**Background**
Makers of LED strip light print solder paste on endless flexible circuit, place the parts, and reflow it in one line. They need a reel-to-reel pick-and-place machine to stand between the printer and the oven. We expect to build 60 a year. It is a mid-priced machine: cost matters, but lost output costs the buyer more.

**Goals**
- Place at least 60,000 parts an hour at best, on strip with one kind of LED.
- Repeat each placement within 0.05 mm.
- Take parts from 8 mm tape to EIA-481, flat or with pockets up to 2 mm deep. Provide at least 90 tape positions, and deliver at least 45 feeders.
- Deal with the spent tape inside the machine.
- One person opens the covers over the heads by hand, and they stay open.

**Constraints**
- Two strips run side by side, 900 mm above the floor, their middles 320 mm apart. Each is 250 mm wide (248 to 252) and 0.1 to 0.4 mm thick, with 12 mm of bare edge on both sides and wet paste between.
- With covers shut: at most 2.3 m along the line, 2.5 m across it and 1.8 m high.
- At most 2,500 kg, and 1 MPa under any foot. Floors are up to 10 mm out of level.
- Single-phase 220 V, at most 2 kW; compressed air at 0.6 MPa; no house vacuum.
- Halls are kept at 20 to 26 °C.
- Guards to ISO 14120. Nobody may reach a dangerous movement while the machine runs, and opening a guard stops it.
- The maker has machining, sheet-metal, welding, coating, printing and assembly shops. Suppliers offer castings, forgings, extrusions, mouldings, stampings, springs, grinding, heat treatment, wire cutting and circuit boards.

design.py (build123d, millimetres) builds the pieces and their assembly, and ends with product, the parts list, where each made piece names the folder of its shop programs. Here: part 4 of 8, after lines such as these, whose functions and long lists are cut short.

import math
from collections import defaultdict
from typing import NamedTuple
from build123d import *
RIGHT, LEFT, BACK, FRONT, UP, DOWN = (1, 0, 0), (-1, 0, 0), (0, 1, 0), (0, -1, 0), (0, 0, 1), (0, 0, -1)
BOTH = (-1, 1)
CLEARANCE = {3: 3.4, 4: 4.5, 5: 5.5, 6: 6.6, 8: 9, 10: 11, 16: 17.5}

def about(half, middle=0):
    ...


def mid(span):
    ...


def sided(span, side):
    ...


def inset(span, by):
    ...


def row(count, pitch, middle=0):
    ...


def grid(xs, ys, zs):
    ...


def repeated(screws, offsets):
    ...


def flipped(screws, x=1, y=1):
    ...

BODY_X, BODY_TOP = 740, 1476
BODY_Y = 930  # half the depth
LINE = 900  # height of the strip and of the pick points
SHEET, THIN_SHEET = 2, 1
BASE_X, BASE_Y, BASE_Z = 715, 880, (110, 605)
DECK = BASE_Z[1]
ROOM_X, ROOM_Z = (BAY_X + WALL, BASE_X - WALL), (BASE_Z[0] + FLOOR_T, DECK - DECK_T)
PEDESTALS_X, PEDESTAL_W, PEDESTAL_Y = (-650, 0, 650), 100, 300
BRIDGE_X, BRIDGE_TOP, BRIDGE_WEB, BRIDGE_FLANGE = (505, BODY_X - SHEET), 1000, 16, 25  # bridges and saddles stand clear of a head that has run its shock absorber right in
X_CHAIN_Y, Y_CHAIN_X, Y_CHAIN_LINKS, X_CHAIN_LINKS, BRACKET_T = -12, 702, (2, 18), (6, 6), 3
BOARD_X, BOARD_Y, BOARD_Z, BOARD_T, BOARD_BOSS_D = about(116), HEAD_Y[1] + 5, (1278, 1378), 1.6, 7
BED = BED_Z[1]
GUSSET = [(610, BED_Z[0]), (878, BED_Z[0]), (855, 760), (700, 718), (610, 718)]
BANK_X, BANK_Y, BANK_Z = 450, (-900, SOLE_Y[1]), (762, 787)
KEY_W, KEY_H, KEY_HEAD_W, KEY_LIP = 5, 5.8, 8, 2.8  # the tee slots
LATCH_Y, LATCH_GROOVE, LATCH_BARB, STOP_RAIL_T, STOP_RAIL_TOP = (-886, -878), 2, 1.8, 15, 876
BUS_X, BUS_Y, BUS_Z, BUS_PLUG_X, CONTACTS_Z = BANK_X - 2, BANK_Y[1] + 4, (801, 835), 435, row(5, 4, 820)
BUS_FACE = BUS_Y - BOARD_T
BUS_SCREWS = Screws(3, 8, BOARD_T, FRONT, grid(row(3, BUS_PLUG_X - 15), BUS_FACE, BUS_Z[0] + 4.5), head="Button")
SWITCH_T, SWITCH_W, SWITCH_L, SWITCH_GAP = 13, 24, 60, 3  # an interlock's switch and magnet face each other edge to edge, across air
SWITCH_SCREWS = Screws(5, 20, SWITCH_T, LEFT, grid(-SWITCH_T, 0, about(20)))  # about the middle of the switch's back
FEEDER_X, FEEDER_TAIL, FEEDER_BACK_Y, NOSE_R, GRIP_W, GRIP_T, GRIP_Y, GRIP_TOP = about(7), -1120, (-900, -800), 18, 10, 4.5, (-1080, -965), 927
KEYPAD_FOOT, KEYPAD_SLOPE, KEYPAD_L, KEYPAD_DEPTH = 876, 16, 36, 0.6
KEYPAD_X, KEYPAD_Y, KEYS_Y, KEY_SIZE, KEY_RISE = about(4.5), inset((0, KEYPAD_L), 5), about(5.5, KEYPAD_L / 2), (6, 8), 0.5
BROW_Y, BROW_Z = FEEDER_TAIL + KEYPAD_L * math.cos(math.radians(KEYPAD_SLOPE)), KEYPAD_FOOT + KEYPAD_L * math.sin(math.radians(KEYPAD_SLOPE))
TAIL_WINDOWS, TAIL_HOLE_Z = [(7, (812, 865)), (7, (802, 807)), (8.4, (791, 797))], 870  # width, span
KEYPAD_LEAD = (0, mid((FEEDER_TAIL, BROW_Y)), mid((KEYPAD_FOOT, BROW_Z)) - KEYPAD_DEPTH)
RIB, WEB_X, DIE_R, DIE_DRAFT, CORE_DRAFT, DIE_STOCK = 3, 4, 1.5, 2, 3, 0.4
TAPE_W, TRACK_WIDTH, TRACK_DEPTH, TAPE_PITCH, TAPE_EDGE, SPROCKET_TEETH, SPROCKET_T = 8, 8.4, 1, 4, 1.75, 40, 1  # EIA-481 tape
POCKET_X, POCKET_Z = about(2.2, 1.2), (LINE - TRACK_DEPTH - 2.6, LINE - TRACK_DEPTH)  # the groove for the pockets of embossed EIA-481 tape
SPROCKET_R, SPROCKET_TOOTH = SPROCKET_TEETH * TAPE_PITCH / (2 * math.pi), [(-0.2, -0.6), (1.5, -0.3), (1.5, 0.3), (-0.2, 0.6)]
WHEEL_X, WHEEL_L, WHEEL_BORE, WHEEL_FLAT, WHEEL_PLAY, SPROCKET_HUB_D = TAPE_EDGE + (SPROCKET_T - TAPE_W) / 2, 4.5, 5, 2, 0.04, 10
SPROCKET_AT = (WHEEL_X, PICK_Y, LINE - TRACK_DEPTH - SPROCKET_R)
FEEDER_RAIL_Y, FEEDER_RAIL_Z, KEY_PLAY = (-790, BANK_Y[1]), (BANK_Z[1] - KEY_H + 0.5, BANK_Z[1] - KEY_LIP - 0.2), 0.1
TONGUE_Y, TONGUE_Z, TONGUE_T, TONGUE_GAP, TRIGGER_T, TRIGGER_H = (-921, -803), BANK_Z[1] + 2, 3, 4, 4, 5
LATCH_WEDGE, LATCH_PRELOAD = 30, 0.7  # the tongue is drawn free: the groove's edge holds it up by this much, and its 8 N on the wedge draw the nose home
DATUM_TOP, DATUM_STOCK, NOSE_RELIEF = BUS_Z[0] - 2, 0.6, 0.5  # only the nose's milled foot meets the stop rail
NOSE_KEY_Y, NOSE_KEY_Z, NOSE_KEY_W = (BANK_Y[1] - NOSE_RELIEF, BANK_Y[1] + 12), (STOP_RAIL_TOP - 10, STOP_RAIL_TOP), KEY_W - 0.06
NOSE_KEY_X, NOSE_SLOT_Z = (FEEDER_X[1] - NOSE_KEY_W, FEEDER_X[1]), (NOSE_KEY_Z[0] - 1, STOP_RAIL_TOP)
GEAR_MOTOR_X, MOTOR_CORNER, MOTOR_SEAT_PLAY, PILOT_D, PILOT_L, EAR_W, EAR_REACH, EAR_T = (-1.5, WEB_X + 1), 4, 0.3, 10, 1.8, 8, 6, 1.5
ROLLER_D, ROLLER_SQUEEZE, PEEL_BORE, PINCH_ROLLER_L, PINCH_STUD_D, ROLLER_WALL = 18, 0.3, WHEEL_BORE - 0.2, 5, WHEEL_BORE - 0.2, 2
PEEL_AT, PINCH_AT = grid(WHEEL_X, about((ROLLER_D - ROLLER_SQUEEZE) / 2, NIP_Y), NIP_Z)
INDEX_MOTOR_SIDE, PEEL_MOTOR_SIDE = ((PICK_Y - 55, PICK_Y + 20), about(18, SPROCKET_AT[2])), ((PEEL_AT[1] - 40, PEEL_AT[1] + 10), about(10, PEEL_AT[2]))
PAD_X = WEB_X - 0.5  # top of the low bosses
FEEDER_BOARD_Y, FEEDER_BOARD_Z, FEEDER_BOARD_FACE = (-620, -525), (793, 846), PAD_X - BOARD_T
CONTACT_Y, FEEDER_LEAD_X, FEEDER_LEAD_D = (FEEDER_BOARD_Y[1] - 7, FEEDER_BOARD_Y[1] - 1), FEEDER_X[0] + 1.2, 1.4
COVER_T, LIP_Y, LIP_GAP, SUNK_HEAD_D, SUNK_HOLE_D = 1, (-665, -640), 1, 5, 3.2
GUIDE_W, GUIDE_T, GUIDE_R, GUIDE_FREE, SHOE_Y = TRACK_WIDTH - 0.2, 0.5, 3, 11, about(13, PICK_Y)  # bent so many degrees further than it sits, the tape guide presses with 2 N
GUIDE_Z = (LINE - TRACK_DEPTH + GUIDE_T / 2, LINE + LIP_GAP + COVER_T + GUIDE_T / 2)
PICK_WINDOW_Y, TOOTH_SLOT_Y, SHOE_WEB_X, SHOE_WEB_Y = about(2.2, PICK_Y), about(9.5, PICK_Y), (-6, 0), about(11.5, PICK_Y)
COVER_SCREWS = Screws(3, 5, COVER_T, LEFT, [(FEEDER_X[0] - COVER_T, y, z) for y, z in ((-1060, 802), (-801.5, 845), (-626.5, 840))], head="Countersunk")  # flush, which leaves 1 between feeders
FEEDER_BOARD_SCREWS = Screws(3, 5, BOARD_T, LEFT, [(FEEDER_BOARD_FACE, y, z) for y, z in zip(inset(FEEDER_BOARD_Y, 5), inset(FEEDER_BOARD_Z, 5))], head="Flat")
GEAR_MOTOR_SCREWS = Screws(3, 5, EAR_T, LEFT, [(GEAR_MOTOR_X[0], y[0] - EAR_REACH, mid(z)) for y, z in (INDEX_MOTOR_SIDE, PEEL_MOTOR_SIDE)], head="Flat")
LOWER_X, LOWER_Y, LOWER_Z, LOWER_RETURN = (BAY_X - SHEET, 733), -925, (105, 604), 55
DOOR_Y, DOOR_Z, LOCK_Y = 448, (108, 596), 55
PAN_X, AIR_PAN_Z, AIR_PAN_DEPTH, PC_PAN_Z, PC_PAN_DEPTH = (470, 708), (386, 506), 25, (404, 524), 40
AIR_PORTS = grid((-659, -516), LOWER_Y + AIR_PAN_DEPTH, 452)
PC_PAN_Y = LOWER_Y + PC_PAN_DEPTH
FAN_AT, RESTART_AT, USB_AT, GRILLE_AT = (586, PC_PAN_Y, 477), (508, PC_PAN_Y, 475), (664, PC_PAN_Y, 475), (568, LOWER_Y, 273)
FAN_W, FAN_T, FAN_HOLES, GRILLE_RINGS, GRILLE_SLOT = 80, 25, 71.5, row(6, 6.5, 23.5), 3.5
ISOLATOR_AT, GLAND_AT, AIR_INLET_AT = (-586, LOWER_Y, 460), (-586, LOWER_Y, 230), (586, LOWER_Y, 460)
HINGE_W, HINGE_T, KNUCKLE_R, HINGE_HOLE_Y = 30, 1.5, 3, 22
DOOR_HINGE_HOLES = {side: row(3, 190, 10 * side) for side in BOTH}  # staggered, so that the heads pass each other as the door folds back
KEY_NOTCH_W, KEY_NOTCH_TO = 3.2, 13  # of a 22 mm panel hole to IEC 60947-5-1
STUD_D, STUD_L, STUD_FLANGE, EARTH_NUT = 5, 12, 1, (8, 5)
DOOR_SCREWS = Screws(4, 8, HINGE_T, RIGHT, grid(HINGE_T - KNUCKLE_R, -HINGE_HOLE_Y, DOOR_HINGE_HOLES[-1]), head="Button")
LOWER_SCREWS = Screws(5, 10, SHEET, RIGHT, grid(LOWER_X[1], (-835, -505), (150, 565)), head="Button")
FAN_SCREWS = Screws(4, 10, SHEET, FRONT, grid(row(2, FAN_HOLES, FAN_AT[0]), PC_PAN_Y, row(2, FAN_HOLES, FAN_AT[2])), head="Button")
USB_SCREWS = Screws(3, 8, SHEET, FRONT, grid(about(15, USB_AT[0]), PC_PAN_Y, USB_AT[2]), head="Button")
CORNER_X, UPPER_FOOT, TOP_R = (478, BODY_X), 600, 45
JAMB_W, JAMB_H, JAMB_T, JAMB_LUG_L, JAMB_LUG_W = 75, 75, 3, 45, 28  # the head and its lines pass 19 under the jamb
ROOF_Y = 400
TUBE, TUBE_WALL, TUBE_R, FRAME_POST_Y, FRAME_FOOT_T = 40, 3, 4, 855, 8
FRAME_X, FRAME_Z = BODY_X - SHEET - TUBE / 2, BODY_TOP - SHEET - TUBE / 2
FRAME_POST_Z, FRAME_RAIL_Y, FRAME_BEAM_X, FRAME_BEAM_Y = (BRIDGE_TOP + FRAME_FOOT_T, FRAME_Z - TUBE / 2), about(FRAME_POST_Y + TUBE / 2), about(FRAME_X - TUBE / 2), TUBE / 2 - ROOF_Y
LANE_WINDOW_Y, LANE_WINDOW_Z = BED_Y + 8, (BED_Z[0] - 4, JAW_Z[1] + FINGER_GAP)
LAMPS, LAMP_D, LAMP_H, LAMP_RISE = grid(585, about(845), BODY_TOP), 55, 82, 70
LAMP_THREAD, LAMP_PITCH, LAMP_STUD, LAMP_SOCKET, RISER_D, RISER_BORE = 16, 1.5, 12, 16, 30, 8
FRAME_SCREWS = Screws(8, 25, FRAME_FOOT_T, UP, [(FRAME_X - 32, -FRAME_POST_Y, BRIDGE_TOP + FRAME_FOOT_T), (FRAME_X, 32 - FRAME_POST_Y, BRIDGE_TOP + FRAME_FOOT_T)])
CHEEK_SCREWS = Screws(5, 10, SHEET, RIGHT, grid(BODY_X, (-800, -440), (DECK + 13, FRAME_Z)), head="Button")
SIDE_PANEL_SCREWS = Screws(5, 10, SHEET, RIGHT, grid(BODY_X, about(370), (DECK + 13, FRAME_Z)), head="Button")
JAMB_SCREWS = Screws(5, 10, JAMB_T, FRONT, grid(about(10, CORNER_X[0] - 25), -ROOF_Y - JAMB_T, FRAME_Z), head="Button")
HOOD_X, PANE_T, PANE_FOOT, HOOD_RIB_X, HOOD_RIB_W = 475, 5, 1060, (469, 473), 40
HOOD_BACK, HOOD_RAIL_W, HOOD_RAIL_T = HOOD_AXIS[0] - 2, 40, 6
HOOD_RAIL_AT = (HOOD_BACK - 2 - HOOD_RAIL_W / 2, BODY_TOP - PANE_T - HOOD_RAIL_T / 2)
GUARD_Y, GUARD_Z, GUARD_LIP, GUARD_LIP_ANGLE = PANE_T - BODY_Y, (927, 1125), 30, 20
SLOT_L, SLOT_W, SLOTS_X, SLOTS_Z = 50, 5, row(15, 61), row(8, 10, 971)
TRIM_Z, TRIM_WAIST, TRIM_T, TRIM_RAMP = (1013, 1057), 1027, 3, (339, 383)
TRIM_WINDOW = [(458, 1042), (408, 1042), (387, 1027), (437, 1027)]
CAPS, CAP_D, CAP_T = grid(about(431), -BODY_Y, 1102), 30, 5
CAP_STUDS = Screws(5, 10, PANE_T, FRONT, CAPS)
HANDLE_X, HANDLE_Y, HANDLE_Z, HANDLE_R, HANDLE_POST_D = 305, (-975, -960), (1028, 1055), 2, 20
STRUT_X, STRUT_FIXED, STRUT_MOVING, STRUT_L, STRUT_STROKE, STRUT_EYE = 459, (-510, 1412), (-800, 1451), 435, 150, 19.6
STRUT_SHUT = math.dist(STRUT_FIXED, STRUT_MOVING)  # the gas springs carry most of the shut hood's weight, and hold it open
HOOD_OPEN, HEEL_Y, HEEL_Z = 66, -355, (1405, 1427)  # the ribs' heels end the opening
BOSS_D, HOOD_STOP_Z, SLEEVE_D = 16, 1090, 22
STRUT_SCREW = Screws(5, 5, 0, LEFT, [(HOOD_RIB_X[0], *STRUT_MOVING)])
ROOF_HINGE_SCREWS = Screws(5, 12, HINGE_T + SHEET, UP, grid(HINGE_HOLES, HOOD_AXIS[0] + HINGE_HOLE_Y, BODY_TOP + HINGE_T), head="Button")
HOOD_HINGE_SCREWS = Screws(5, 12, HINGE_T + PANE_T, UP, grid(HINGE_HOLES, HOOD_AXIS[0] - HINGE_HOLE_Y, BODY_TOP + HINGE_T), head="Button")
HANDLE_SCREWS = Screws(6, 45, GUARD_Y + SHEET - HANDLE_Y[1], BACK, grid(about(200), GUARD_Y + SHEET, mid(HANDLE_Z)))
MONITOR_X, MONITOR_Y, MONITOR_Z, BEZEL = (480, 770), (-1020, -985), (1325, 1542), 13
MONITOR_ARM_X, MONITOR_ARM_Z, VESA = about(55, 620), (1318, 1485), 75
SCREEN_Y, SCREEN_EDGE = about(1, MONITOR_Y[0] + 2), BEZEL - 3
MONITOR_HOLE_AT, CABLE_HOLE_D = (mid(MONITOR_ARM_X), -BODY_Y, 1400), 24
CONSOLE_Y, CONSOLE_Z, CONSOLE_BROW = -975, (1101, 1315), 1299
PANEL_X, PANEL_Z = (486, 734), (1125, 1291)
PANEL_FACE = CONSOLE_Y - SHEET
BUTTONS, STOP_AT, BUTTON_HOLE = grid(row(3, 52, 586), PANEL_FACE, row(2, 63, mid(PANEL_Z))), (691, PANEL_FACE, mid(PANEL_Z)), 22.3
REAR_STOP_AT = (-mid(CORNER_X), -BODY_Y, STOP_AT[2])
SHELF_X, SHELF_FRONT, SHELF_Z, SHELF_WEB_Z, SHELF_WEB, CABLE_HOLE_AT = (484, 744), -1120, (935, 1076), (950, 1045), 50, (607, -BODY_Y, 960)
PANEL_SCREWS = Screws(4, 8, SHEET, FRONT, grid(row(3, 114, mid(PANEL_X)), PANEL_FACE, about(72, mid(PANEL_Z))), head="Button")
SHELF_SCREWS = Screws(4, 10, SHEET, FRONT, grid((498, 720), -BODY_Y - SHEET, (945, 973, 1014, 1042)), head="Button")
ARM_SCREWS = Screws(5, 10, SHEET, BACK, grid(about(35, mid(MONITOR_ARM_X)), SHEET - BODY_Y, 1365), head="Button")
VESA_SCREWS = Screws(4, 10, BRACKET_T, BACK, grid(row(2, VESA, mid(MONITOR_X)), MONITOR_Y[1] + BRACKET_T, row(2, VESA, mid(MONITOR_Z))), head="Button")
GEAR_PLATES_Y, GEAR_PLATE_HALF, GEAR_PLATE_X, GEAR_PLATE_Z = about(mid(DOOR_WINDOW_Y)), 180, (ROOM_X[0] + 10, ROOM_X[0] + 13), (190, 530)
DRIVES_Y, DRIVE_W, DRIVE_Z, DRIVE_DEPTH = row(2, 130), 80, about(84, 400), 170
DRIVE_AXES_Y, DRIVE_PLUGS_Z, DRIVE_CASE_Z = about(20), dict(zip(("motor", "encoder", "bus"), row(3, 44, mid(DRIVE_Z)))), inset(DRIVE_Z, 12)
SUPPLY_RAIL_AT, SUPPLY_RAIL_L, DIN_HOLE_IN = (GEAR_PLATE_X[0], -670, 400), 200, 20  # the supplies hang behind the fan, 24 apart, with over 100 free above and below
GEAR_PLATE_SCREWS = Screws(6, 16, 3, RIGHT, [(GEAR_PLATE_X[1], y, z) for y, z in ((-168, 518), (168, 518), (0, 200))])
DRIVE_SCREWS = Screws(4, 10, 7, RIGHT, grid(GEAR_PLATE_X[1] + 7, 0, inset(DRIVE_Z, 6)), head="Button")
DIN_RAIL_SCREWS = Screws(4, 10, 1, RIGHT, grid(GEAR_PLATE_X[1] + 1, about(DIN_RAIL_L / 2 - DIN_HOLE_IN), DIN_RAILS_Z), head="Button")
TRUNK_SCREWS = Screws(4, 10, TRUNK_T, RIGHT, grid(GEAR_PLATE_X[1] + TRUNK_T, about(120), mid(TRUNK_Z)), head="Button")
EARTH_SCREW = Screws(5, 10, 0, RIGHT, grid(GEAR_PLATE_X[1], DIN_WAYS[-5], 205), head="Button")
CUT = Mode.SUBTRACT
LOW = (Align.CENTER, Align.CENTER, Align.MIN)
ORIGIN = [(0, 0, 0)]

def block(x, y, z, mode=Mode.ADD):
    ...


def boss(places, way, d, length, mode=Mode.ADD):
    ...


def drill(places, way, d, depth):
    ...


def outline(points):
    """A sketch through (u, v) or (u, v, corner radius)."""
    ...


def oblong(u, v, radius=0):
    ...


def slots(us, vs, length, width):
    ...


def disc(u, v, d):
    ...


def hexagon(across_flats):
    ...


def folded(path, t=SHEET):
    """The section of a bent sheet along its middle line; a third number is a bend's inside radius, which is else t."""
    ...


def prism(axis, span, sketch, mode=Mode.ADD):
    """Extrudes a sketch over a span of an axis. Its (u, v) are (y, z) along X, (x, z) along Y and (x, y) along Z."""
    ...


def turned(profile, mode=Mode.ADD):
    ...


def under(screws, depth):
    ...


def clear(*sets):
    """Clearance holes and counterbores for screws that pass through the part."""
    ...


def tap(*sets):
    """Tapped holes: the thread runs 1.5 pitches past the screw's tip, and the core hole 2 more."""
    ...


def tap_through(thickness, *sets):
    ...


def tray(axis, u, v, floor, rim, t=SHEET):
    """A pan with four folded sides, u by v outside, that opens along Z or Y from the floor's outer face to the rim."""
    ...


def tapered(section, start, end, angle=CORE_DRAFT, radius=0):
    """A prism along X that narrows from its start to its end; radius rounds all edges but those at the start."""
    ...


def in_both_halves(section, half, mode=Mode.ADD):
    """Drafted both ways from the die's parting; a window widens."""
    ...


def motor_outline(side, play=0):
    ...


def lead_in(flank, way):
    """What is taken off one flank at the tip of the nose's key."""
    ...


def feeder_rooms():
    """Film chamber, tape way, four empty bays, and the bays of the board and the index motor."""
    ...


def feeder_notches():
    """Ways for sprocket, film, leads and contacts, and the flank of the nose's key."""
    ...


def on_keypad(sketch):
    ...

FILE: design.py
def feeder_slides(past=0):
    """What the die's two slides form: the windows in the tail, and the keypad's recess with the hole for its lead."""
    with BuildPart() as tail:
        for wide, z in TAIL_WINDOWS:
            prism("Y", (FEEDER_TAIL - past, FEEDER_TAIL + RIB + 2), oblong(about(wide / 2), z, 1))
        boss(grid(0, FEEDER_TAIL - past, TAIL_HOLE_Z), BACK, 3, past + RIB + 2)
    with BuildPart() as keypad:
        extrude(on_keypad(oblong(KEYPAD_X, KEYPAD_Y, 1.5)), 2 * KEYPAD_DEPTH + past, dir=UP)
        boss([Vector(KEYPAD_LEAD) + (0, 0, KEYPAD_DEPTH)], DOWN, 2.5, RIB + 2)
    return [tail.part, keypad.part]


def on_wedge(z, stock=0):
    """A point of the barb's flank."""
    return LATCH_Y[0] - stock + (BANK_Z[1] - LATCH_PRELOAD - z) * math.tan(math.radians(LATCH_WEDGE)), z


def cast_feeder_body():
    foot, nose, (hump, crest), half = BANK_Z[1], BANK_Y[1], FEEDER_BACK_Y, FEEDER_X[1]
    (tip, root), slit = TONGUE_Y, TONGUE_Z + TONGUE_T + TONGUE_GAP / 2
    trigger = [(tip - TONGUE_GAP / 2, foot), (tip - TONGUE_GAP / 2, foot - TRIGGER_H), (tip + TRIGGER_T, foot - TRIGGER_H), (tip + TRIGGER_T, TONGUE_Z, DIE_R)]
    barb = [on_wedge(TONGUE_Z, DATUM_STOCK), on_wedge(foot - LATCH_BARB, DATUM_STOCK), (LATCH_Y[0] + 2, foot - LATCH_BARB), (LATCH_Y[1] + 4, TONGUE_Z), (root - 4, TONGUE_Z, 6), (root + 2, foot)]
    sole = [(FEEDER_RAIL_Y[0] - 3, foot), (FEEDER_RAIL_Y[0] - 1, foot - 0.6), (nose + DATUM_STOCK, foot - 0.6)]
    face = [(nose + DATUM_STOCK, DATUM_TOP), (nose - NOSE_RELIEF, DATUM_TOP + 2), (nose - NOSE_RELIEF, LINE, NOSE_R)]
    grip = [(GRIP_Y[0], BROW_Z - 1), (GRIP_Y[0], GRIP_TOP - GRIP_T / 2, 16), (GRIP_Y[1], GRIP_TOP - GRIP_T / 2, 16), (GRIP_Y[1] + 18, BROW_Z - 1.5)]
    with BuildPart() as body:
        in_both_halves(outline([(FEEDER_TAIL, foot), *trigger, *barb, *sole, *face, (crest, LINE), (hump, BROW_Z), (BROW_Y, BROW_Z), (FEEDER_TAIL, KEYPAD_FOOT)]), half)
        in_both_halves(folded(grip, GRIP_T), GRIP_W / 2)
        in_both_halves(oblong((nose - RIB, NOSE_KEY_Y[1]), NOSE_KEY_Z), half)
        add(lead_in(half, -1), mode=CUT)
        in_both_halves(oblong(FEEDER_RAIL_Y, (FEEDER_RAIL_Z[0], foot)), KEY_W / 2 + DIE_STOCK)
        in_both_halves(oblong(FEEDER_RAIL_Y, (FEEDER_RAIL_Z[0], FEEDER_RAIL_Z[1] + DIE_STOCK)), KEY_HEAD_W / 2 - 0.3)
        in_both_halves(folded([(tip - TONGUE_GAP / 2, foot - TRIGGER_H - 2), (tip - TONGUE_GAP / 2, slit, 1), (root, slit)], TONGUE_GAP), half, CUT)  # frees the sprung latch
        add(feeder_rooms(), mode=CUT)
        add([tapered(disc(y, z, 7), WEB_X, x) for x, y, z in under(GEAR_MOTOR_SCREWS, EAR_T)])
        add([tapered(disc(y, z, 7), WEB_X, -half) for _, y, z in [*COVER_SCREWS.seats, PINCH_AT]])
        add([tapered(disc(y, z, 7), WEB_X, PAD_X) for _, y, z in FEEDER_BOARD_SCREWS.seats])
        add(feeder_notches() + feeder_slides(), mode=CUT)
    return body.part


def make_feeder_body():
    """Slides on its tee into the bank until its nose's key is in the stop rail, and the latch wedges the nose against the rail; a finger lifts the trigger to free it.
    Tape enters low in the tail, and climbs to the tape track 8 on top; the peeled film gathers in the tail."""
    with BuildPart() as body:
        add(cast_feeder_body())
        for s in BOTH:
            block(sided(((KEY_W - KEY_PLAY) / 2, FEEDER_X[1]), s), inset(FEEDER_RAIL_Y, -5), (FEEDER_RAIL_Z[1], BANK_Z[1]), CUT)
        block(about(TRACK_WIDTH / 2), (FEEDER_BACK_Y[0], BANK_Y[1]), (LINE - TRACK_DEPTH, LINE), CUT)
        block(POCKET_X, (FEEDER_BACK_Y[0], BANK_Y[1]), POCKET_Z, CUT)
        block((FEEDER_X[0], NOSE_KEY_X[0]), NOSE_KEY_Y, NOSE_KEY_Z, CUT)
        block(FEEDER_X, (BANK_Y[1], BANK_Y[1] + RIB), (FEEDER_RAIL_Z[0], BUS_Z[0]), CUT)
        top, bottom = on_wedge(TONGUE_Z), on_wedge(BANK_Z[1] - TRIGGER_H)
        prism("X", FEEDER_X, outline([(top[0] - 6, top[1] - 0.5), (top[0] - 6, bottom[1]), bottom, (*top, 3.1)]), CUT)
        for motor in (INDEX_MOTOR_SIDE, PEEL_MOTOR_SIDE):
            prism("X", (WEB_X, GEAR_MOTOR_X[1]), motor_outline(motor, MOTOR_SEAT_PLAY), CUT)
        drill([(WEB_X, y, z) for _, y, z in (SPROCKET_AT, PEEL_AT)], RIGHT, PILOT_D, RIB)
        prism("X", (FEEDER_X[0], GEAR_MOTOR_X[0]), disc(*PINCH_AT[1:], 8) - disc(*PINCH_AT[1:], PINCH_STUD_D), CUT)
        tap(COVER_SCREWS)
        tap_through(FEEDER_X[1] - GEAR_MOTOR_X[0] - EAR_T, GEAR_MOTOR_SCREWS)
        tap_through(FEEDER_X[1] - PAD_X, FEEDER_BOARD_SCREWS)
    return body.part


def make_gear_motor_case(side, shaft_at):
    """The pilot behind its shaft locates it, and a screw through its ear holds it."""
    (tail, _), (_, y, z), (face, back) = side[0], shaft_at, GEAR_MOTOR_X
    with BuildPart() as case:
        prism("X", GEAR_MOTOR_X, motor_outline(side))
        block((face, face + EAR_T), (tail - EAR_REACH - EAR_W / 2, tail), about(EAR_W / 2, z))
        boss(grid(back, y, z), RIGHT, PILOT_D - 0.02, PILOT_L)
        drill([shaft_at], RIGHT, WHEEL_BORE + 0.1, 6)
        clear(GEAR_MOTOR_SCREWS)
    return case.part


def make_gear_motor_shaft():
    with BuildPart() as shaft:
        boss(ORIGIN, DOWN, WHEEL_BORE, 6)
        prism("Z", (0, WHEEL_L), flatted(WHEEL_BORE - WHEEL_PLAY))
    return shaft.part


def flatted(d):
    """The section of a gear motor's shaft, whose flat carries the torque."""
    with BuildSketch() as section:
        Circle(d / 2)
        with Locations((0, WHEEL_FLAT + d / 2)):
            Rectangle(d, d, mode=CUT)
    return section.sketch


def moulded_sprocket(stock=0):
    """stock is what is ground off either side."""
    hub = SPROCKET_HUB_D / 2
    with BuildPart() as sprocket:
        with BuildSketch(Plane.XY.offset(-stock)):
            Circle(SPROCKET_R)
            with PolarLocations(SPROCKET_R, SPROCKET_TEETH):
                Polygon(*SPROCKET_TOOTH, align=None)
        extrude(amount=SPROCKET_T + stock)
        turned([(0, SPROCKET_T), (SPROCKET_R - 3, SPROCKET_T), (hub + 0.5, 2 * SPROCKET_T), (hub, 2 * SPROCKET_T + 0.5), (hub, WHEEL_L + stock), (0, WHEEL_L + stock)])
    return sprocket.part


def make_sprocket():
    with BuildPart() as sprocket:
        add(moulded_sprocket())
        prism("Z", (0, WHEEL_L), flatted(WHEEL_BORE), CUT)
    return sprocket.part


def make_peel_roller():
    """Drawn free. Squeezed against the pinch roller, the rubber grips the film with 5 N, and pulls three times what it takes to peel it."""
    with BuildPart() as roller:
        Cylinder(ROLLER_D / 2, WHEEL_L, align=LOW)
        prism("Z", (0, WHEEL_L), flatted(PEEL_BORE), CUT)
    return roller.part


def pinch_roller_core():
    hub, rim, deep = WHEEL_BORE / 2 + ROLLER_WALL, ROLLER_D / 2 - ROLLER_WALL, PINCH_ROLLER_L - ROLLER_WALL
    with BuildPart() as ring:
        turned([(hub, 0), (rim, 0), (rim - 0.1, deep), (hub + 0.1, deep)])
        Cylinder(WHEEL_BORE / 2, PINCH_ROLLER_L, align=LOW)
    return ring.part


def make_pinch_roller():
    with BuildPart() as roller:
        Cylinder(ROLLER_D / 2, PINCH_ROLLER_L, align=LOW)
        add(pinch_roller_core(), mode=CUT)
    return roller.part


def make_feeder_cover():
    """Closes the body's side. Its lip bridges the tape, and carries the tape guide."""
    side, lip, top = FEEDER_X[0] - COVER_T / 2, LINE + LIP_GAP + COVER_T / 2, BROW_Z - 1
    (tail, nose), foot = inset((FEEDER_TAIL, BANK_Y[1]), 2), BANK_Z[1] + 1
    with BuildPart() as cover:
        prism("X", about(COVER_T / 2, side), outline([(tail, foot, 2), (nose, foot, 2), (nose, top, 2), (BROW_Y, top), (tail, KEYPAD_FOOT - 1, 2)]))
        prism("Y", LIP_Y, folded([(side, top), (side, lip), (GUIDE_W / 2 + 1, lip)], COVER_T))
        with Locations(*[Plane(seat, z_dir=LEFT).location for seat in COVER_SCREWS.seats]):
            CounterSinkHole(SUNK_HOLE_D / 2, SUNK_HEAD_D / 2, COVER_T, 90)
    return cover.part


def make_tape_guide():
    """A leaf spring whose shoe presses tape of any thickness onto the track and the teeth's roots. The film turns back over the edge of the pick window,
    which is open to the side so that both of its seams peel. A web beside the teeth carries the toe, which lifts the guide for threading."""
    (low, high), (heel, toe), teeth = GUIDE_Z, SHOE_Y, inset((WHEEL_X - SPROCKET_T, WHEEL_X), -0.35)
    with BuildPart() as guide:
        prism("X", about(GUIDE_W / 2), folded([(LIP_Y[0], high), (LIP_Y[1] + 2, high, GUIDE_R), (heel, low, GUIDE_R), (toe, low, GUIDE_R), (toe + 4, low + 1.8)], GUIDE_T))
        prism("Z", about(GUIDE_T / 2, low), oblong(SHOE_WEB_X, SHOE_WEB_Y, 1))
        prism("Z", about(GUIDE_T, low), oblong(teeth, TOOTH_SLOT_Y, 0.5), CUT)
        prism("Z", about(GUIDE_T, low), oblong((teeth[0], GUIDE_W), PICK_WINDOW_Y, 0.5), CUT)
    return guide.part


def make_keypad():
    """Its two keys jog the tape forward and back; pressed together they take up the film."""
    with BuildPart() as keypad:
        extrude(on_keypad(oblong(inset(KEYPAD_X, 0.3), inset(KEYPAD_Y, 0.4), 1.2)), KEYPAD_DEPTH)
        for y in KEYS_Y:
            extrude(on_keypad(oblong(about(KEY_SIZE[0] / 2), about(KEY_SIZE[1] / 2, y))), KEYPAD_DEPTH + KEY_RISE)
    return keypad.part


def on_feeder_board(y, z):
    return y - mid(FEEDER_BOARD_Y), mid(FEEDER_BOARD_Z) - z


def make_feeder_board():
    """Takes 24 V and the bus from the contacts, reads the keypad, and drives both motors."""
    with BuildPart() as board:
        prism("Z", (0, BOARD_T), oblong(*zip(*map(on_feeder_board, FEEDER_BOARD_Y, FEEDER_BOARD_Z[::-1])), 2))
        drill([(*on_feeder_board(y, z), 0) for _, y, z in FEEDER_BOARD_SCREWS.seats], UP, 3.2, BOARD_T)
    return board.part


def make_contact_block():
    """Its five plungers are drawn pressed in by 1 mm."""
    with BuildPart() as contacts:
        block(about(FEEDER_BOARD_FACE), CONTACT_Y, inset(CONTACTS_Z[::4], -2))
        boss(grid(0, BUS_FACE, CONTACTS_Z), FRONT, 1.5, BUS_FACE - CONTACT_Y[1])
    return contacts.part


def make_bus_board():
    """Brings 24 V, the bus and an address to each station."""
    with BuildPart() as board:
        prism("Z", (0, BOARD_T), oblong(about(BUS_X), about((BUS_Z[1] - BUS_Z[0]) / 2), 2))
        drill([(x, z - mid(BUS_Z), 0) for x, _, z in BUS_SCREWS.seats], UP, 3.2, BOARD_T)
    return board.part


# ---- Lower covers and doors
def grille(at):
    with BuildSketch() as rings:
        with Locations((at[0], at[2])):
            for radius in GRILLE_RINGS[::-1]:
                Circle(radius + GRILLE_SLOT / 2)
                Circle(radius - GRILLE_SLOT / 2, mode=CUT)
            Rectangle(100, 3, mode=CUT)
            Rectangle(3, 100, mode=CUT)
    prism("Y", (at[1], at[1] + SHEET), rings.sketch, CUT)


def hinge_screws(side):
    """Of the door hinge's leaf on a lower cover."""
    levels = [mid(DOOR_Z) - side * z for z in DOOR_HINGE_HOLES[1]]
    return flipped(DOOR_SCREWS._replace(seats=grid(LOWER_X[1] + HINGE_T, -DOOR_Y - HINGE_HOLE_Y, levels)), side)


def lower_cover(side):
    """Wraps a corner of the base, from the bay to the doors."""
    (inner, outer), y = sided(inset(LOWER_X, SHEET / 2), side), LOWER_Y + SHEET / 2
    prism("Z", LOWER_Z, folded([(inner, LOWER_Y + LOWER_RETURN), (inner, y), (outer, y), (outer, -DOOR_Y - 2)]))
    clear(flipped(LOWER_SCREWS, side))
    tap(hinge_screws(side))


def make_front_left_cover():
    with BuildPart() as cover:
        lower_cover(-1)
        prism("Y", about(SHEET, LOWER_Y), oblong(sided(PAN_X, -1), AIR_PAN_Z, 4), CUT)
    return cover.part


def make_front_right_cover():
    with BuildPart() as cover:
        lower_cover(1)
        prism("Y", about(SHEET, LOWER_Y), oblong(PAN_X, PC_PAN_Z, 4), CUT)
        grille(GRILLE_AT)
    return cover.part


def make_rear_left_cover():
    with BuildPart() as cover:
        lower_cover(1)
        grille(GRILLE_AT)
        drill([AIR_INLET_AT], BACK, 10.3, SHEET)
    return cover.part


def make_rear_right_cover():
    with BuildPart() as cover:
        lower_cover(-1)
        drill([ISOLATOR_AT], BACK, BUTTON_HOLE, SHEET)
        block(about(KEY_NOTCH_W / 2, ISOLATOR_AT[0]), about(SHEET, LOWER_Y), (ISOLATOR_AT[2], ISOLATOR_AT[2] + KEY_NOTCH_TO), CUT)
        drill([GLAND_AT], BACK, 16.3, SHEET)
    return cover.part


def make_air_pan():
    with BuildPart() as pan:
        tray("Y", inset((-PAN_X[1], -PAN_X[0]), -SHEET), inset(AIR_PAN_Z, -SHEET), LOWER_Y + AIR_PAN_DEPTH + SHEET, LOWER_Y + SHEET)
        drill(AIR_PORTS, BACK, 10.3, SHEET)
    return pan.part


def make_computer_pan():
    with BuildPart() as pan:
        tray("Y", inset(PAN_X, -SHEET), inset(PC_PAN_Z, -SHEET), PC_PAN_Y + SHEET, LOWER_Y + SHEET)
        grille(FAN_AT)
        drill([RESTART_AT], BACK, BUTTON_HOLE, SHEET)
        block(about(8.7, USB_AT[0]), about(SHEET, PC_PAN_Y), about(5.2, USB_AT[2]), CUT)
        clear(FAN_SCREWS, USB_SCREWS)
    return pan.part


def make_door():
    """About its hinge's axis: the face lies toward +x and the lock toward -y."""
    face, edge = -KNUCKLE_R - SHEET / 2, BASE_X - LOWER_X[1] - KNUCKLE_R
    y, z = (2 - DOOR_Y, -2), about((DOOR_Z[1] - DOOR_Z[0]) / 2)
    across = [[(edge, a), (face, a), (face, b), (edge, b)] for a, b in (inset(y, SHEET / 2), inset(z, SHEET / 2))]
    with BuildPart() as door:
        prism("Z", inset(z, 2 * SHEET), folded(across[0]))
        prism("Y", inset(y, 2 * SHEET), folded(across[1]))
        prism("X", about(SHEET, face), slots(row(4, 61, mid(y)), row(5, 12, -150) + row(5, 12, 150), SLOT_L, SLOT_W), CUT)
        drill(grid(-KNUCKLE_R, LOCK_Y - DOOR_Y, 0), LEFT, BUTTON_HOLE, SHEET)
        tap(DOOR_SCREWS)
    return door.part


def make_hinge_leaf(length, side, holes, screw):
    """Half a piano hinge along z. The leaf toward +y carries the pin."""
    knuckles = row(9, length / 9)
    with BuildPart() as leaf:
        block((-KNUCKLE_R, HINGE_T - KNUCKLE_R), sided((0.5, HINGE_W), side), about(length / 2))
        Cylinder(KNUCKLE_R - 0.1, length)
        with Locations(*grid(0, 0, knuckles[1::2] if side > 0 else knuckles[::2])):
            Box(2 * KNUCKLE_R + 1, 2 * KNUCKLE_R + 1, length / 9 + 0.2, mode=CUT)
        Cylinder(1.5 if side > 0 else 1.55, length, mode=Mode.ADD if side > 0 else CUT)
        drill(grid(-KNUCKLE_R, side * HINGE_HOLE_Y, holes), RIGHT, CLEARANCE[screw], HINGE_T)
    return leaf.part


# Panel parts: the panel's face is z = 0, and the part looks to +z
def make_lock_body():
    with BuildPart() as body:
        turned([(5.05, -20), (11, -20), (11, 0), (14, 0), (13, 3), (5.05, 3)])
    return body.part


def make_earth_stud():
    with BuildPart() as stud:
        Cylinder(0.75 * STUD_D, STUD_FLANGE, align=LOW)
        Cylinder(STUD_D / 2, STUD_L, align=LOW)
    return stud.part


def make_lock_cam():
    reach = LOWER_X[1] - ROOM_X[1] + 1.5
    with BuildPart() as cam:
        boss(grid(0, 0, 2), DOWN, 10, reach + 2)
        prism("Z", (-reach - 3, -reach), oblong((-9, LOCK_Y - 10), about(9), 6))
        block(about(5), about(1), (-1, 2), CUT)  # key slot
    return cam.part


def make_air_fitting():
    with BuildPart() as fitting:
        turned([(2, -16), (5, -16), (5, 0), (6.5, 0), (6.5, 3), (5.5, 3), (5.5, 17), (4, 17), (4, 19), (5.5, 19), (5.5, 21), (3, 21), (3, 5), (2, 5)])
    return fitting.part


def make_air_tap():
    """Its poppet is shut until a tube is pushed in."""
    fitting = make_air_fitting()
    with BuildPart() as outlet:
        add(fitting)
        boss(ORIGIN, UP, 5, 8)
    return outlet.part


def make_grommet():
    neck = CABLE_HOLE_D / 2
    with BuildPart() as grommet:
        turned([(3, 2), (neck + 3, 2, 1), (neck + 3, 0), (neck, 0), (neck, -SHEET), (neck + 0.8, -SHEET), (neck - 1, -SHEET - 3), (neck - 3, -SHEET - 3), (neck - 3, 1), (3, 1)])
    return grommet.part


def make_gland():
    with BuildPart() as gland:
        prism("Z", (0, 5), hexagon(22))
        turned([(0, -10), (8, -10), (8, 0), (10, 0), (10, 24, 4), (0, 24)])
        drill(grid(0, 0, -10), UP, 10, 34)
    return gland.part


def make_isolator():
    with BuildPart() as isolator:
        prism("Z", (0, 6), oblong(about(32), about(32), 5))
        Cylinder(24, 14, align=LOW)
        prism("Z", (0, 32), oblong(about(6), about(26), 4))
        boss(ORIGIN, DOWN, 22, 14)
        boss(ORIGIN, DOWN, 20, 50)
        block(about(KEY_NOTCH_W / 2 - 0.1), (0, KEY_NOTCH_TO - 0.2), (0.2 - SHEET, 0))  # keeps it from turning in the panel
    return isolator.part


def make_push_button():
    with BuildPart() as button:
        turned([(0, -36), (9, -36), (9, -16), (11, -16), (11, 0), (14, 0), (14, 1), (12, 2.5), (9.5, 2.5), (9.5, 1), (8.5, 1), (8.5, 2.8), (0, 2.8)])
    return button.part


def make_stop_body():
    with BuildPart() as body:
        turned([(0, -38), (10, -38), (10, -16), (11, -16), (11, 0), (29, 0), (29, 1.5), (15, 1.5), (15, 12), (6.05, 12), (6.05, -6), (0, -6)])
    return body.part


def make_stop_head():
    with BuildPart() as head:
        turned([(0, -2), (6, -2), (6, 16), (20, 16), (20, 27, 5), (0, 30)])
    return head.part


def make_stop_guard():
    with BuildPart() as guard:
        Cylinder(43, 28, align=LOW)
        block(about(36), about(43), (0, 28), Mode.INTERSECT)
        drill(grid(0, 0, 2), UP, 64, 28)
        block((20, 36), about(15), (8, 28), CUT)
        drill(ORIGIN, UP, BUTTON_HOLE, 2)
    return guard.part


def make_fan_frame():
    (x, y, z), front = FAN_AT, FAN_AT[1] + SHEET
    with BuildPart() as frame:
        prism("Y", (front, front + FAN_T), oblong(about(FAN_W / 2, x), about(FAN_W / 2, z), 4))
        drill(grid(x, front, z), BACK, 76.4, FAN_T)
        block(about(39, x), (front, front + 3), about(1.5, z))
        block(about(1.5, x), (front, front + 3), about(39, z))
        boss(grid(x, front, z), BACK, 35, 3)
        boss(grid(x, front, z), BACK, 8, 20)
        tap(FAN_SCREWS)
    return frame.part


def make_fan_rotor():
    with BuildPart() as rotor:
        boss(grid(0, 0, 4), UP, 35, 19)
        with Locations(*[Rot(0, 0, k * 360 / 7) * Pos(26, 0, 13.5) * Rot(40, 0, 0) for k in range(7)]):
            Box(21, 18, 1.2)
        drill(ORIGIN, UP, 8.1, 20)
    return rotor.part


def make_usb_socket():
    x, y, z = USB_AT
    with BuildPart() as socket:
        prism("Y", (y + SHEET, y + 12), oblong(about(19, x), about(6, z), 4))
        block(about(8.5, x), (y - 1, y + 30), about(5, z))
        block(about(6.3, x), (y - 1, y + 9), about(2.6, z), CUT)
        block(about(5.5, x), (y, y + 9), (z, z + 1.8))
        tap(USB_SCREWS)
    return socket.part


# ---- Cover frame and upper covers
def tube(axis, span, u, v):
    prism(axis, span, oblong(about(TUBE / 2, u), about(TUBE / 2, v), TUBE_R))
    prism(axis, span, oblong(about(TUBE / 2 - TUBE_WALL, u), about(TUBE / 2 - TUBE_WALL, v), TUBE_R - TUBE_WALL), CUT)


def make_frame_foot():
    with BuildPart() as foot:
        prism("Z", (BRIDGE_TOP, BRIDGE_TOP + FRAME_FOOT_T), oblong((-45, TUBE / 2), (-TUBE / 2, 45), 3))
        drill(grid(0, 0, BRIDGE_TOP), UP, 12, FRAME_FOOT_T)  # vents the post
        clear(repeated(FRAME_SCREWS, grid(-FRAME_X, FRAME_POST_Y, 0)))
    return foot.part


def make_frame_post():
    with BuildPart() as post:
        tube("Z", FRAME_POST_Z, 0, 0)
    return post.part


def make_frame_rail():
    with BuildPart() as rail:
        tube("Y", FRAME_RAIL_Y, FRAME_X, FRAME_Z)
        tap(CHEEK_SCREWS, flipped(CHEEK_SCREWS, 1, -1), SIDE_PANEL_SCREWS)
    return rail.part


def make_frame_beam():
    with BuildPart() as beam:
        tube("X", FRAME_BEAM_X, FRAME_BEAM_Y, FRAME_Z)
        tap(ROOF_HINGE_SCREWS, JAMB_SCREWS, flipped(JAMB_SCREWS, -1))
    return beam.part


def corner_skin():
    y, z = SHEET / 2 - BODY_Y, BODY_TOP - SHEET / 2
    prism("X", CORNER_X, folded([(y, UPPER_FOOT), (y, z, TOP_R - SHEET), (-ROOF_Y - 2, z)]))


def make_plain_skin():
    with BuildPart() as skin:
        corner_skin()
    return skin.part


def make_lamp_skin():
    x, y, z = LAMPS[0]
    with BuildPart() as skin:
        corner_skin()
        drill(grid(sum(CORNER_X) - x, y, z), DOWN, LAMP_THREAD + 0.5, SHEET)
        drill(grid(mid(CORNER_X), *REAR_STOP_AT[1:]), BACK, BUTTON_HOLE, SHEET)
    return skin.part


def make_console_skin():
    with BuildPart() as skin:
        corner_skin()
        drill(LAMPS[:1], DOWN, LAMP_THREAD + 0.5, SHEET)
        drill([CABLE_HOLE_AT, MONITOR_HOLE_AT], BACK, CABLE_HOLE_D, SHEET)
        prism("Y", about(SHEET, -BODY_Y), oblong(inset(PANEL_X, 25), inset(PANEL_Z, 30), 10), CUT)  # for the buttons' wires
        clear(ARM_SCREWS)
        tap(SHELF_SCREWS)
    return skin.part


def make_outer_cheek():
    y, z = SHEET - BODY_Y, BODY_TOP - SHEET
    with BuildPart() as cheek:
        prism("X", (BODY_X - SHEET, BODY_X), outline([(y, UPPER_FOOT), (-ROOF_Y - 2, UPPER_FOOT), (-ROOF_Y - 2, z), (y, z, TOP_R - SHEET)]))
        clear(CHEEK_SCREWS)
    return cheek.part


def make_jamb():
    """Carries the hood's gas spring and stops: its foot stands on the deck, and its lug is screwed to the frame's beam."""
    y, z, back, middle = SHEET - BODY_Y, BODY_TOP - SHEET, -ROOF_Y - 2 * JAMB_T - 1, CORNER_X[0] + JAMB_T / 2
    lug = [(middle, back), (middle, -ROOF_Y - JAMB_T / 2), (CORNER_X[0] - JAMB_LUG_L, -ROOF_Y - JAMB_T / 2)]
    with BuildPart() as jamb:
        prism("X", about(JAMB_T / 2, middle), outline([(y, DECK), (y + JAMB_W, DECK), (y + JAMB_W, z - JAMB_H, 30), (back, z - JAMB_H), (back, z), (y, z, TOP_R - SHEET)]))
        prism("Z", about(JAMB_LUG_W / 2, FRAME_Z), folded(lug, JAMB_T))
        clear(JAMB_SCREWS)
    return jamb.part


def make_left_jamb():
    right = make_jamb()
    with BuildPart() as jamb:
        mirror(right, Plane.YZ)
    return jamb.part


def make_jamb_boss():
    with BuildPart() as stud:
        Cylinder(BOSS_D / 2, CORNER_X[0] - HOOD_RIB_X[0], align=LOW)
        drill(ORIGIN, UP, STRUT_SCREW.d, CORNER_X[0] - HOOD_RIB_X[0])
    return stud.part


def side_panel():
    x = (BODY_X - SHEET, BODY_X)
    block(x, about(ROOF_Y), (UPPER_FOOT, BODY_TOP - SHEET))
    prism("X", x, oblong(about(LANE_WINDOW_Y), LANE_WINDOW_Z, 4), CUT)
    prism("X", x, slots(row(9, 61), row(6, 12, 1330), SLOT_L, SLOT_W), CUT)  # lets the motors' heat out
    clear(SIDE_PANEL_SCREWS)


def make_entry_panel():
    with BuildPart() as panel:
        side_panel()
    return panel.part


def make_exit_panel():
    with BuildPart() as panel:
        side_panel()
        for s in BOTH:
            block(about(SHEET, BODY_X), sided((PEDESTAL_Y - 4, LANE_WINDOW_Y - 4), s), (GUSSET[-1][1], BED), CUT)
    return panel.part


def make_roof():
    with BuildPart() as roof:
        block(about(BODY_X), about(ROOF_Y), (BODY_TOP - SHEET, BODY_TOP))
        clear(ROOF_HINGE_SCREWS, flipped(ROOF_HINGE_SCREWS, 1, -1))
    return roof.part


def make_signal_lamp():
    with BuildPart() as lamp:
        turned([(0, 0), (LAMP_D / 2, 0), (LAMP_D / 2 - 1, LAMP_H, 4), (0, LAMP_H)])
        boss(ORIGIN, DOWN, LAMP_THREAD, LAMP_STUD)
        drill(grid(0, 0, LAMP_STUD), DOWN, RISER_BORE, 2 * LAMP_STUD)
    return lamp.part


def make_lamp_riser():
    """Lifts the front lamp above the monitor"""
    stud, rim, bore = LAMP_THREAD / 2, RISER_D / 2, RISER_BORE / 2
    with BuildPart() as riser:
        turned([(bore, -LAMP_STUD), (stud - 1, -LAMP_STUD), (stud, 1 - LAMP_STUD), (stud, 0), (rim, 0), (rim, LAMP_RISE), (bore, LAMP_RISE)])
        drill(grid(0, 0, LAMP_RISE), DOWN, LAMP_THREAD, LAMP_SOCKET)
        drill(grid(0, 0, LAMP_RISE), DOWN, LAMP_THREAD - LAMP_PITCH, LAMP_SOCKET + 2 * LAMP_PITCH)
    return riser.part

# ---- Hood
def make_hood_pane():
    y, z = PANE_T / 2 - BODY_Y, BODY_TOP - PANE_T / 2
    with BuildPart() as pane:
        prism("X", about(HOOD_X), folded([(y, PANE_FOOT), (y, z, TOP_R - PANE_T), (HOOD_BACK, z)], PANE_T))
        drill(CAPS, BACK, 7, PANE_T)
        clear(HOOD_HINGE_SCREWS)
    return pane.part


def make_hood_guard():
    y, angle = GUARD_Y + SHEET / 2, math.radians(GUARD_LIP_ANGLE)
    lip = Plane((0, y, GUARD_Z[0]), x_dir=RIGHT, z_dir=(0, math.sin(angle), math.cos(angle)))
    with BuildPart() as guard:
        prism("X", about(HOOD_X), folded([(y, GUARD_Z[1]), (y, GUARD_Z[0]), (y + GUARD_LIP * math.cos(angle), GUARD_Z[0] - GUARD_LIP * math.sin(angle))]))
        prism("Y", about(SHEET, y), slots(SLOTS_X, SLOTS_Z, SLOT_L, SLOT_W), CUT)
        extrude(lip * slots(SLOTS_X, (10, 20), SLOT_L, SLOT_W), SHEET, both=True, mode=CUT)
        drill(CAPS, BACK, CAP_STUDS.d, PANE_T + SHEET)
        clear(HANDLE_SCREWS)
    return guard.part


def make_hood_rib():
    y, z, back = GUARD_Y + SHEET, BODY_TOP - PANE_T, HOOD_BACK - 2
    with BuildPart() as rib:
        prism("X", HOOD_RIB_X, outline([(y, GUARD_Z[0] + 5), (y + HOOD_RIB_W, GUARD_Z[0] + 5), (y + HOOD_RIB_W, z - HOOD_RIB_W, 30), (back - 40, z - HOOD_RIB_W, 10),
                                        (back - 14, HEEL_Z[0], 10), (HEEL_Y, HEEL_Z[0], 4), (HEEL_Y, HEEL_Z[1], 4), (back, HEEL_Z[1], 4), (back, z), (GUARD_Y, z, TOP_R - PANE_T + 1), (GUARD_Y, GUARD_Z[1]), (y, GUARD_Z[1])]))
        tap(STRUT_SCREW)
    return rib.part


def make_hood_rail():
    with BuildPart() as rail:
        block(about(HOOD_RIB_X[0]), about(HOOD_RAIL_W / 2, HOOD_RAIL_AT[0]), about(HOOD_RAIL_T / 2, HOOD_RAIL_AT[1]))
        tap(HOOD_HINGE_SCREWS)
    return rail.part


def make_hood_trim():
    y = (GUARD_Y - TRIM_T, GUARD_Y)
    half = [(HOOD_X - 1, TRIM_Z[0]), (HOOD_X - 1, TRIM_Z[1]), (TRIM_RAMP[1], TRIM_Z[1]), (TRIM_RAMP[0], TRIM_WAIST)]
    with BuildPart() as trim:
        prism("Y", y, outline(half + [(-x, z) for x, z in half[::-1]]))
        for s in BOTH:
            prism("Y", y, outline([(s * x, z) for x, z in TRIM_WINDOW]), CUT)
    return trim.part


def make_pane_cap():
    stud, tip, rim = CAP_STUDS.d / 2, -CAP_STUDS.length, CAP_D / 2
    with BuildPart() as cap:
        turned([(0, tip), (stud - 0.6, tip), (stud, tip + 0.6), (stud, 0), (rim, 0), (rim, CAP_T - 1), (rim - 1, CAP_T), (0, CAP_T)])
    return cap.part


def make_handle_bar():
    with BuildPart() as bar:
        prism("X", about(HANDLE_X), oblong(HANDLE_Y, HANDLE_Z, HANDLE_R))
        tap(HANDLE_SCREWS)
    return bar.part


def make_handle_post():
    with BuildPart() as post:
        Cylinder(HANDLE_POST_D / 2, GUARD_Y - HANDLE_Y[1], align=LOW)
        drill(ORIGIN, UP, CLEARANCE[6], GUARD_Y - HANDLE_Y[1])
    return post.part


def strut_eye(z):
    boss(grid(-STRUT_EYE / 2, 0, z), RIGHT, 13, STRUT_EYE)
    drill(grid(-STRUT_EYE / 2, 0, z), RIGHT, 6.1, STRUT_EYE)


def make_gas_spring_tube():
    mouth = STRUT_L - STRUT_STROKE - 17
    with BuildPart() as spring:
        turned([(0, 4), (4, 4), (4, 14), (7.5, 14), (7.5, mouth), (3.05, mouth), (3.05, 36 + STRUT_L - STRUT_SHUT), (6.05, 36 + STRUT_L - STRUT_SHUT), (6.05, 20), (0, 20)])
        strut_eye(0)
    return spring.part


def make_gas_spring_rod():
    with BuildPart() as rod:
        turned([(0, 30), (6, 30), (6, 36), (3, 36), (3, STRUT_SHUT - 4), (0, STRUT_SHUT - 4)])
        strut_eye(STRUT_SHUT)
    return rod.part


def make_shoulder_screw():
    with BuildPart() as screw:
        turned([(0, -5), (2.5, -5), (2.5, 0), (3, 0), (3, 20), (5, 20), (5, 24.5), (0, 24.5)])
        prism("Z", (22, 25), hexagon(3), CUT)
    return screw.part


def make_stop_sleeve():
    with BuildPart() as sleeve:
        Cylinder(SLEEVE_D / 2, CORNER_X[0] - HOOD_RIB_X[0], align=LOW)
        drill(ORIGIN, UP, BOSS_D + 0.1, CORNER_X[0] - HOOD_RIB_X[0])
    return sleeve.part


def make_interlock_magnet():
    with BuildPart() as magnet:
        prism("X", (-SWITCH_T, 0), oblong(about(SWITCH_W / 2), about(SWITCH_L / 2), 3))
    return magnet.part


def make_interlock_switch():
    case = make_interlock_magnet()
    with BuildPart() as switch:
        add(case)
        clear(SWITCH_SCREWS)
    return switch.part


# ---- Console
def make_monitor_case():
    with BuildPart() as case:
        prism("Y", MONITOR_Y, oblong(MONITOR_X, MONITOR_Z, 2))
        block(inset(MONITOR_X, BEZEL), about(1, MONITOR_Y[0]), inset(MONITOR_Z, BEZEL), CUT)
        block(inset(MONITOR_X, SCREEN_EDGE - 2), SCREEN_Y, inset(MONITOR_Z, SCREEN_EDGE - 2), CUT)
        tap(VESA_SCREWS)  # VESA 75
    return case.part


def make_monitor_screen():
    with BuildPart() as screen:
        block(inset(MONITOR_X, SCREEN_EDGE), SCREEN_Y, inset(MONITOR_Z, SCREEN_EDGE))
    return screen.part


def make_monitor_arm():
    front, back = inset((MONITOR_Y[1], -BODY_Y), BRACKET_T / 2)
    foot = MONITOR_ARM_Z[0] + BRACKET_T / 2
    with BuildPart() as arm:
        prism("X", MONITOR_ARM_X, folded([(front, MONITOR_ARM_Z[1]), (front, foot), (back, foot), (back, foot + 58)], BRACKET_T))
        clear(VESA_SCREWS)
        tap(ARM_SCREWS)
    return arm.part


def console_section():
    y, (low, high) = CONSOLE_Y + SHEET / 2, inset(CONSOLE_Z, SHEET / 2)
    return [(-BODY_Y, low), (y, low), (y, CONSOLE_BROW), (-BODY_Y - 0.4, high)]


def make_console_shell():
    with BuildPart() as shell:
        prism("X", CORNER_X, folded(console_section()))
        prism("Y", about(SHEET, CONSOLE_Y), oblong(inset(PANEL_X, 20), inset(PANEL_Z, 22), 6), CUT)
        tap(PANEL_SCREWS)
    return shell.part


def make_console_end():
    with BuildPart() as end:
        prism("X", about(SHEET / 2), outline([(y, z, SHEET * 1.5 if y < -BODY_Y - 1 else 0) for y, z in console_section()] + [(-BODY_Y, CONSOLE_Z[1] - 3)]))
        prism("X", about(SHEET), folded(console_section()), CUT)
    return end.part


def make_button_panel():
    with BuildPart() as panel:
        prism("Y", (PANEL_FACE, CONSOLE_Y), oblong(PANEL_X, PANEL_Z, 3))
        drill(BUTTONS + [STOP_AT], BACK, BUTTON_HOLE, SHEET)
        clear(PANEL_SCREWS)
    return panel.part


def side_lips(level, rim):
    left, right = inset(SHELF_X, SHEET / 2)
    prism("Y", inset((SHELF_FRONT, -BODY_Y), 2 * SHEET), folded([(left, rim), (left, level), (right, level), (right, rim)]))


def make_mouse_shelf():
    z, front = SHELF_Z[1] - SHEET / 2, SHELF_FRONT + SHEET / 2
    with BuildPart() as upper:
        prism("X", inset(SHELF_X, 2 * SHEET), folded([(-BODY_Y, z), (front, z), (front, z - 10)]))
        side_lips(z, SHELF_WEB_Z[1])
    return upper.part


def make_keyboard_shelf():
    z, back, front = SHELF_Z[0] + SHEET / 2, -BODY_Y - SHEET / 2, SHELF_FRONT + SHEET / 2
    left, right = inset(SHELF_X, SHEET / 2)
    with BuildPart() as lower:
        prism("X", inset(SHELF_X, 2 * SHEET), folded([(back, SHELF_Z[1] - SHEET), (back, z), (front, z), (front, z + 16)]))
        side_lips(z, SHELF_WEB_Z[0] - 0.5)
        prism("Z", SHELF_WEB_Z, folded([(left, -BODY_Y - SHELF_WEB), (left, back), (right, back), (right, -BODY_Y - SHELF_WEB)]))
        drill([CABLE_HOLE_AT], FRONT, CABLE_HOLE_D, SHEET)
        clear(SHELF_SCREWS)
    return lower.part


def make_mouse_pad():
    with BuildPart() as pad:
        prism("Z", (SHELF_Z[1], SHELF_Z[1] + THIN_SHEET), oblong(inset(SHELF_X, 16), inset((SHELF_FRONT, -BODY_Y), 22), 4))
    return pad.part


# ---- Electrics
def make_drive_plate():
    with BuildPart() as plate:
        prism("X", GEAR_PLATE_X, oblong(about(GEAR_PLATE_HALF), GEAR_PLATE_Z, 5))
        clear(GEAR_PLATE_SCREWS)
        tap(repeated(DRIVE_SCREWS, grid(0, DRIVES_Y, 0)))
    return plate.part


def make_power_plate():
    with BuildPart() as plate:
        prism("X", GEAR_PLATE_X, oblong(about(GEAR_PLATE_HALF), GEAR_PLATE_Z, 5))
        clear(GEAR_PLATE_SCREWS)
        tap(DIN_RAIL_SCREWS, TRUNK_SCREWS, EARTH_SCREW)
    return plate.part


def make_servo_drive():
    back, z = GEAR_PLATE_X[1], DRIVE_CASE_Z
    with BuildPart() as drive:
        block((back, back + DRIVE_SCREWS.grip), about(DRIVE_W / 2), DRIVE_Z)
        block((back, back + DRIVE_DEPTH - 12), about(DRIVE_W / 2), z)
        with Locations(*grid(back + DRIVE_DEPTH - 6, DRIVE_AXES_Y, [*DRIVE_PLUGS_Z.values()])):
            Box(12, 12, 32)  # plugs
        with Locations(*grid(row(8, 12, back + 70), DRIVE_W / 2, mid(z))):
            Box(7, 20, z[1] - z[0], mode=CUT)  # heat sink
        clear(DRIVE_SCREWS)
    return drive.part


def make_din_rail(length):
    half = [(0, 13.5), (6.5, 13.5), (6.5, 17.5), (7.5, 17.5), (7.5, 12.5), (1, 12.5)]
    with BuildPart() as rail:
        prism("Y", about(length / 2), outline(half + [(x, -z) for x, z in half[::-1]]))
        drill(grid(0, about(length / 2 - DIN_HOLE_IN), 0), RIGHT, CLEARANCE[4], 1)
    return rail.part


def din_clip(y):
    """Grips the edges of a top-hat rail 35."""
    block((6.4, 7.5), y, about(17.6), CUT)
    block((4, 6.4), y, about(17), CUT)
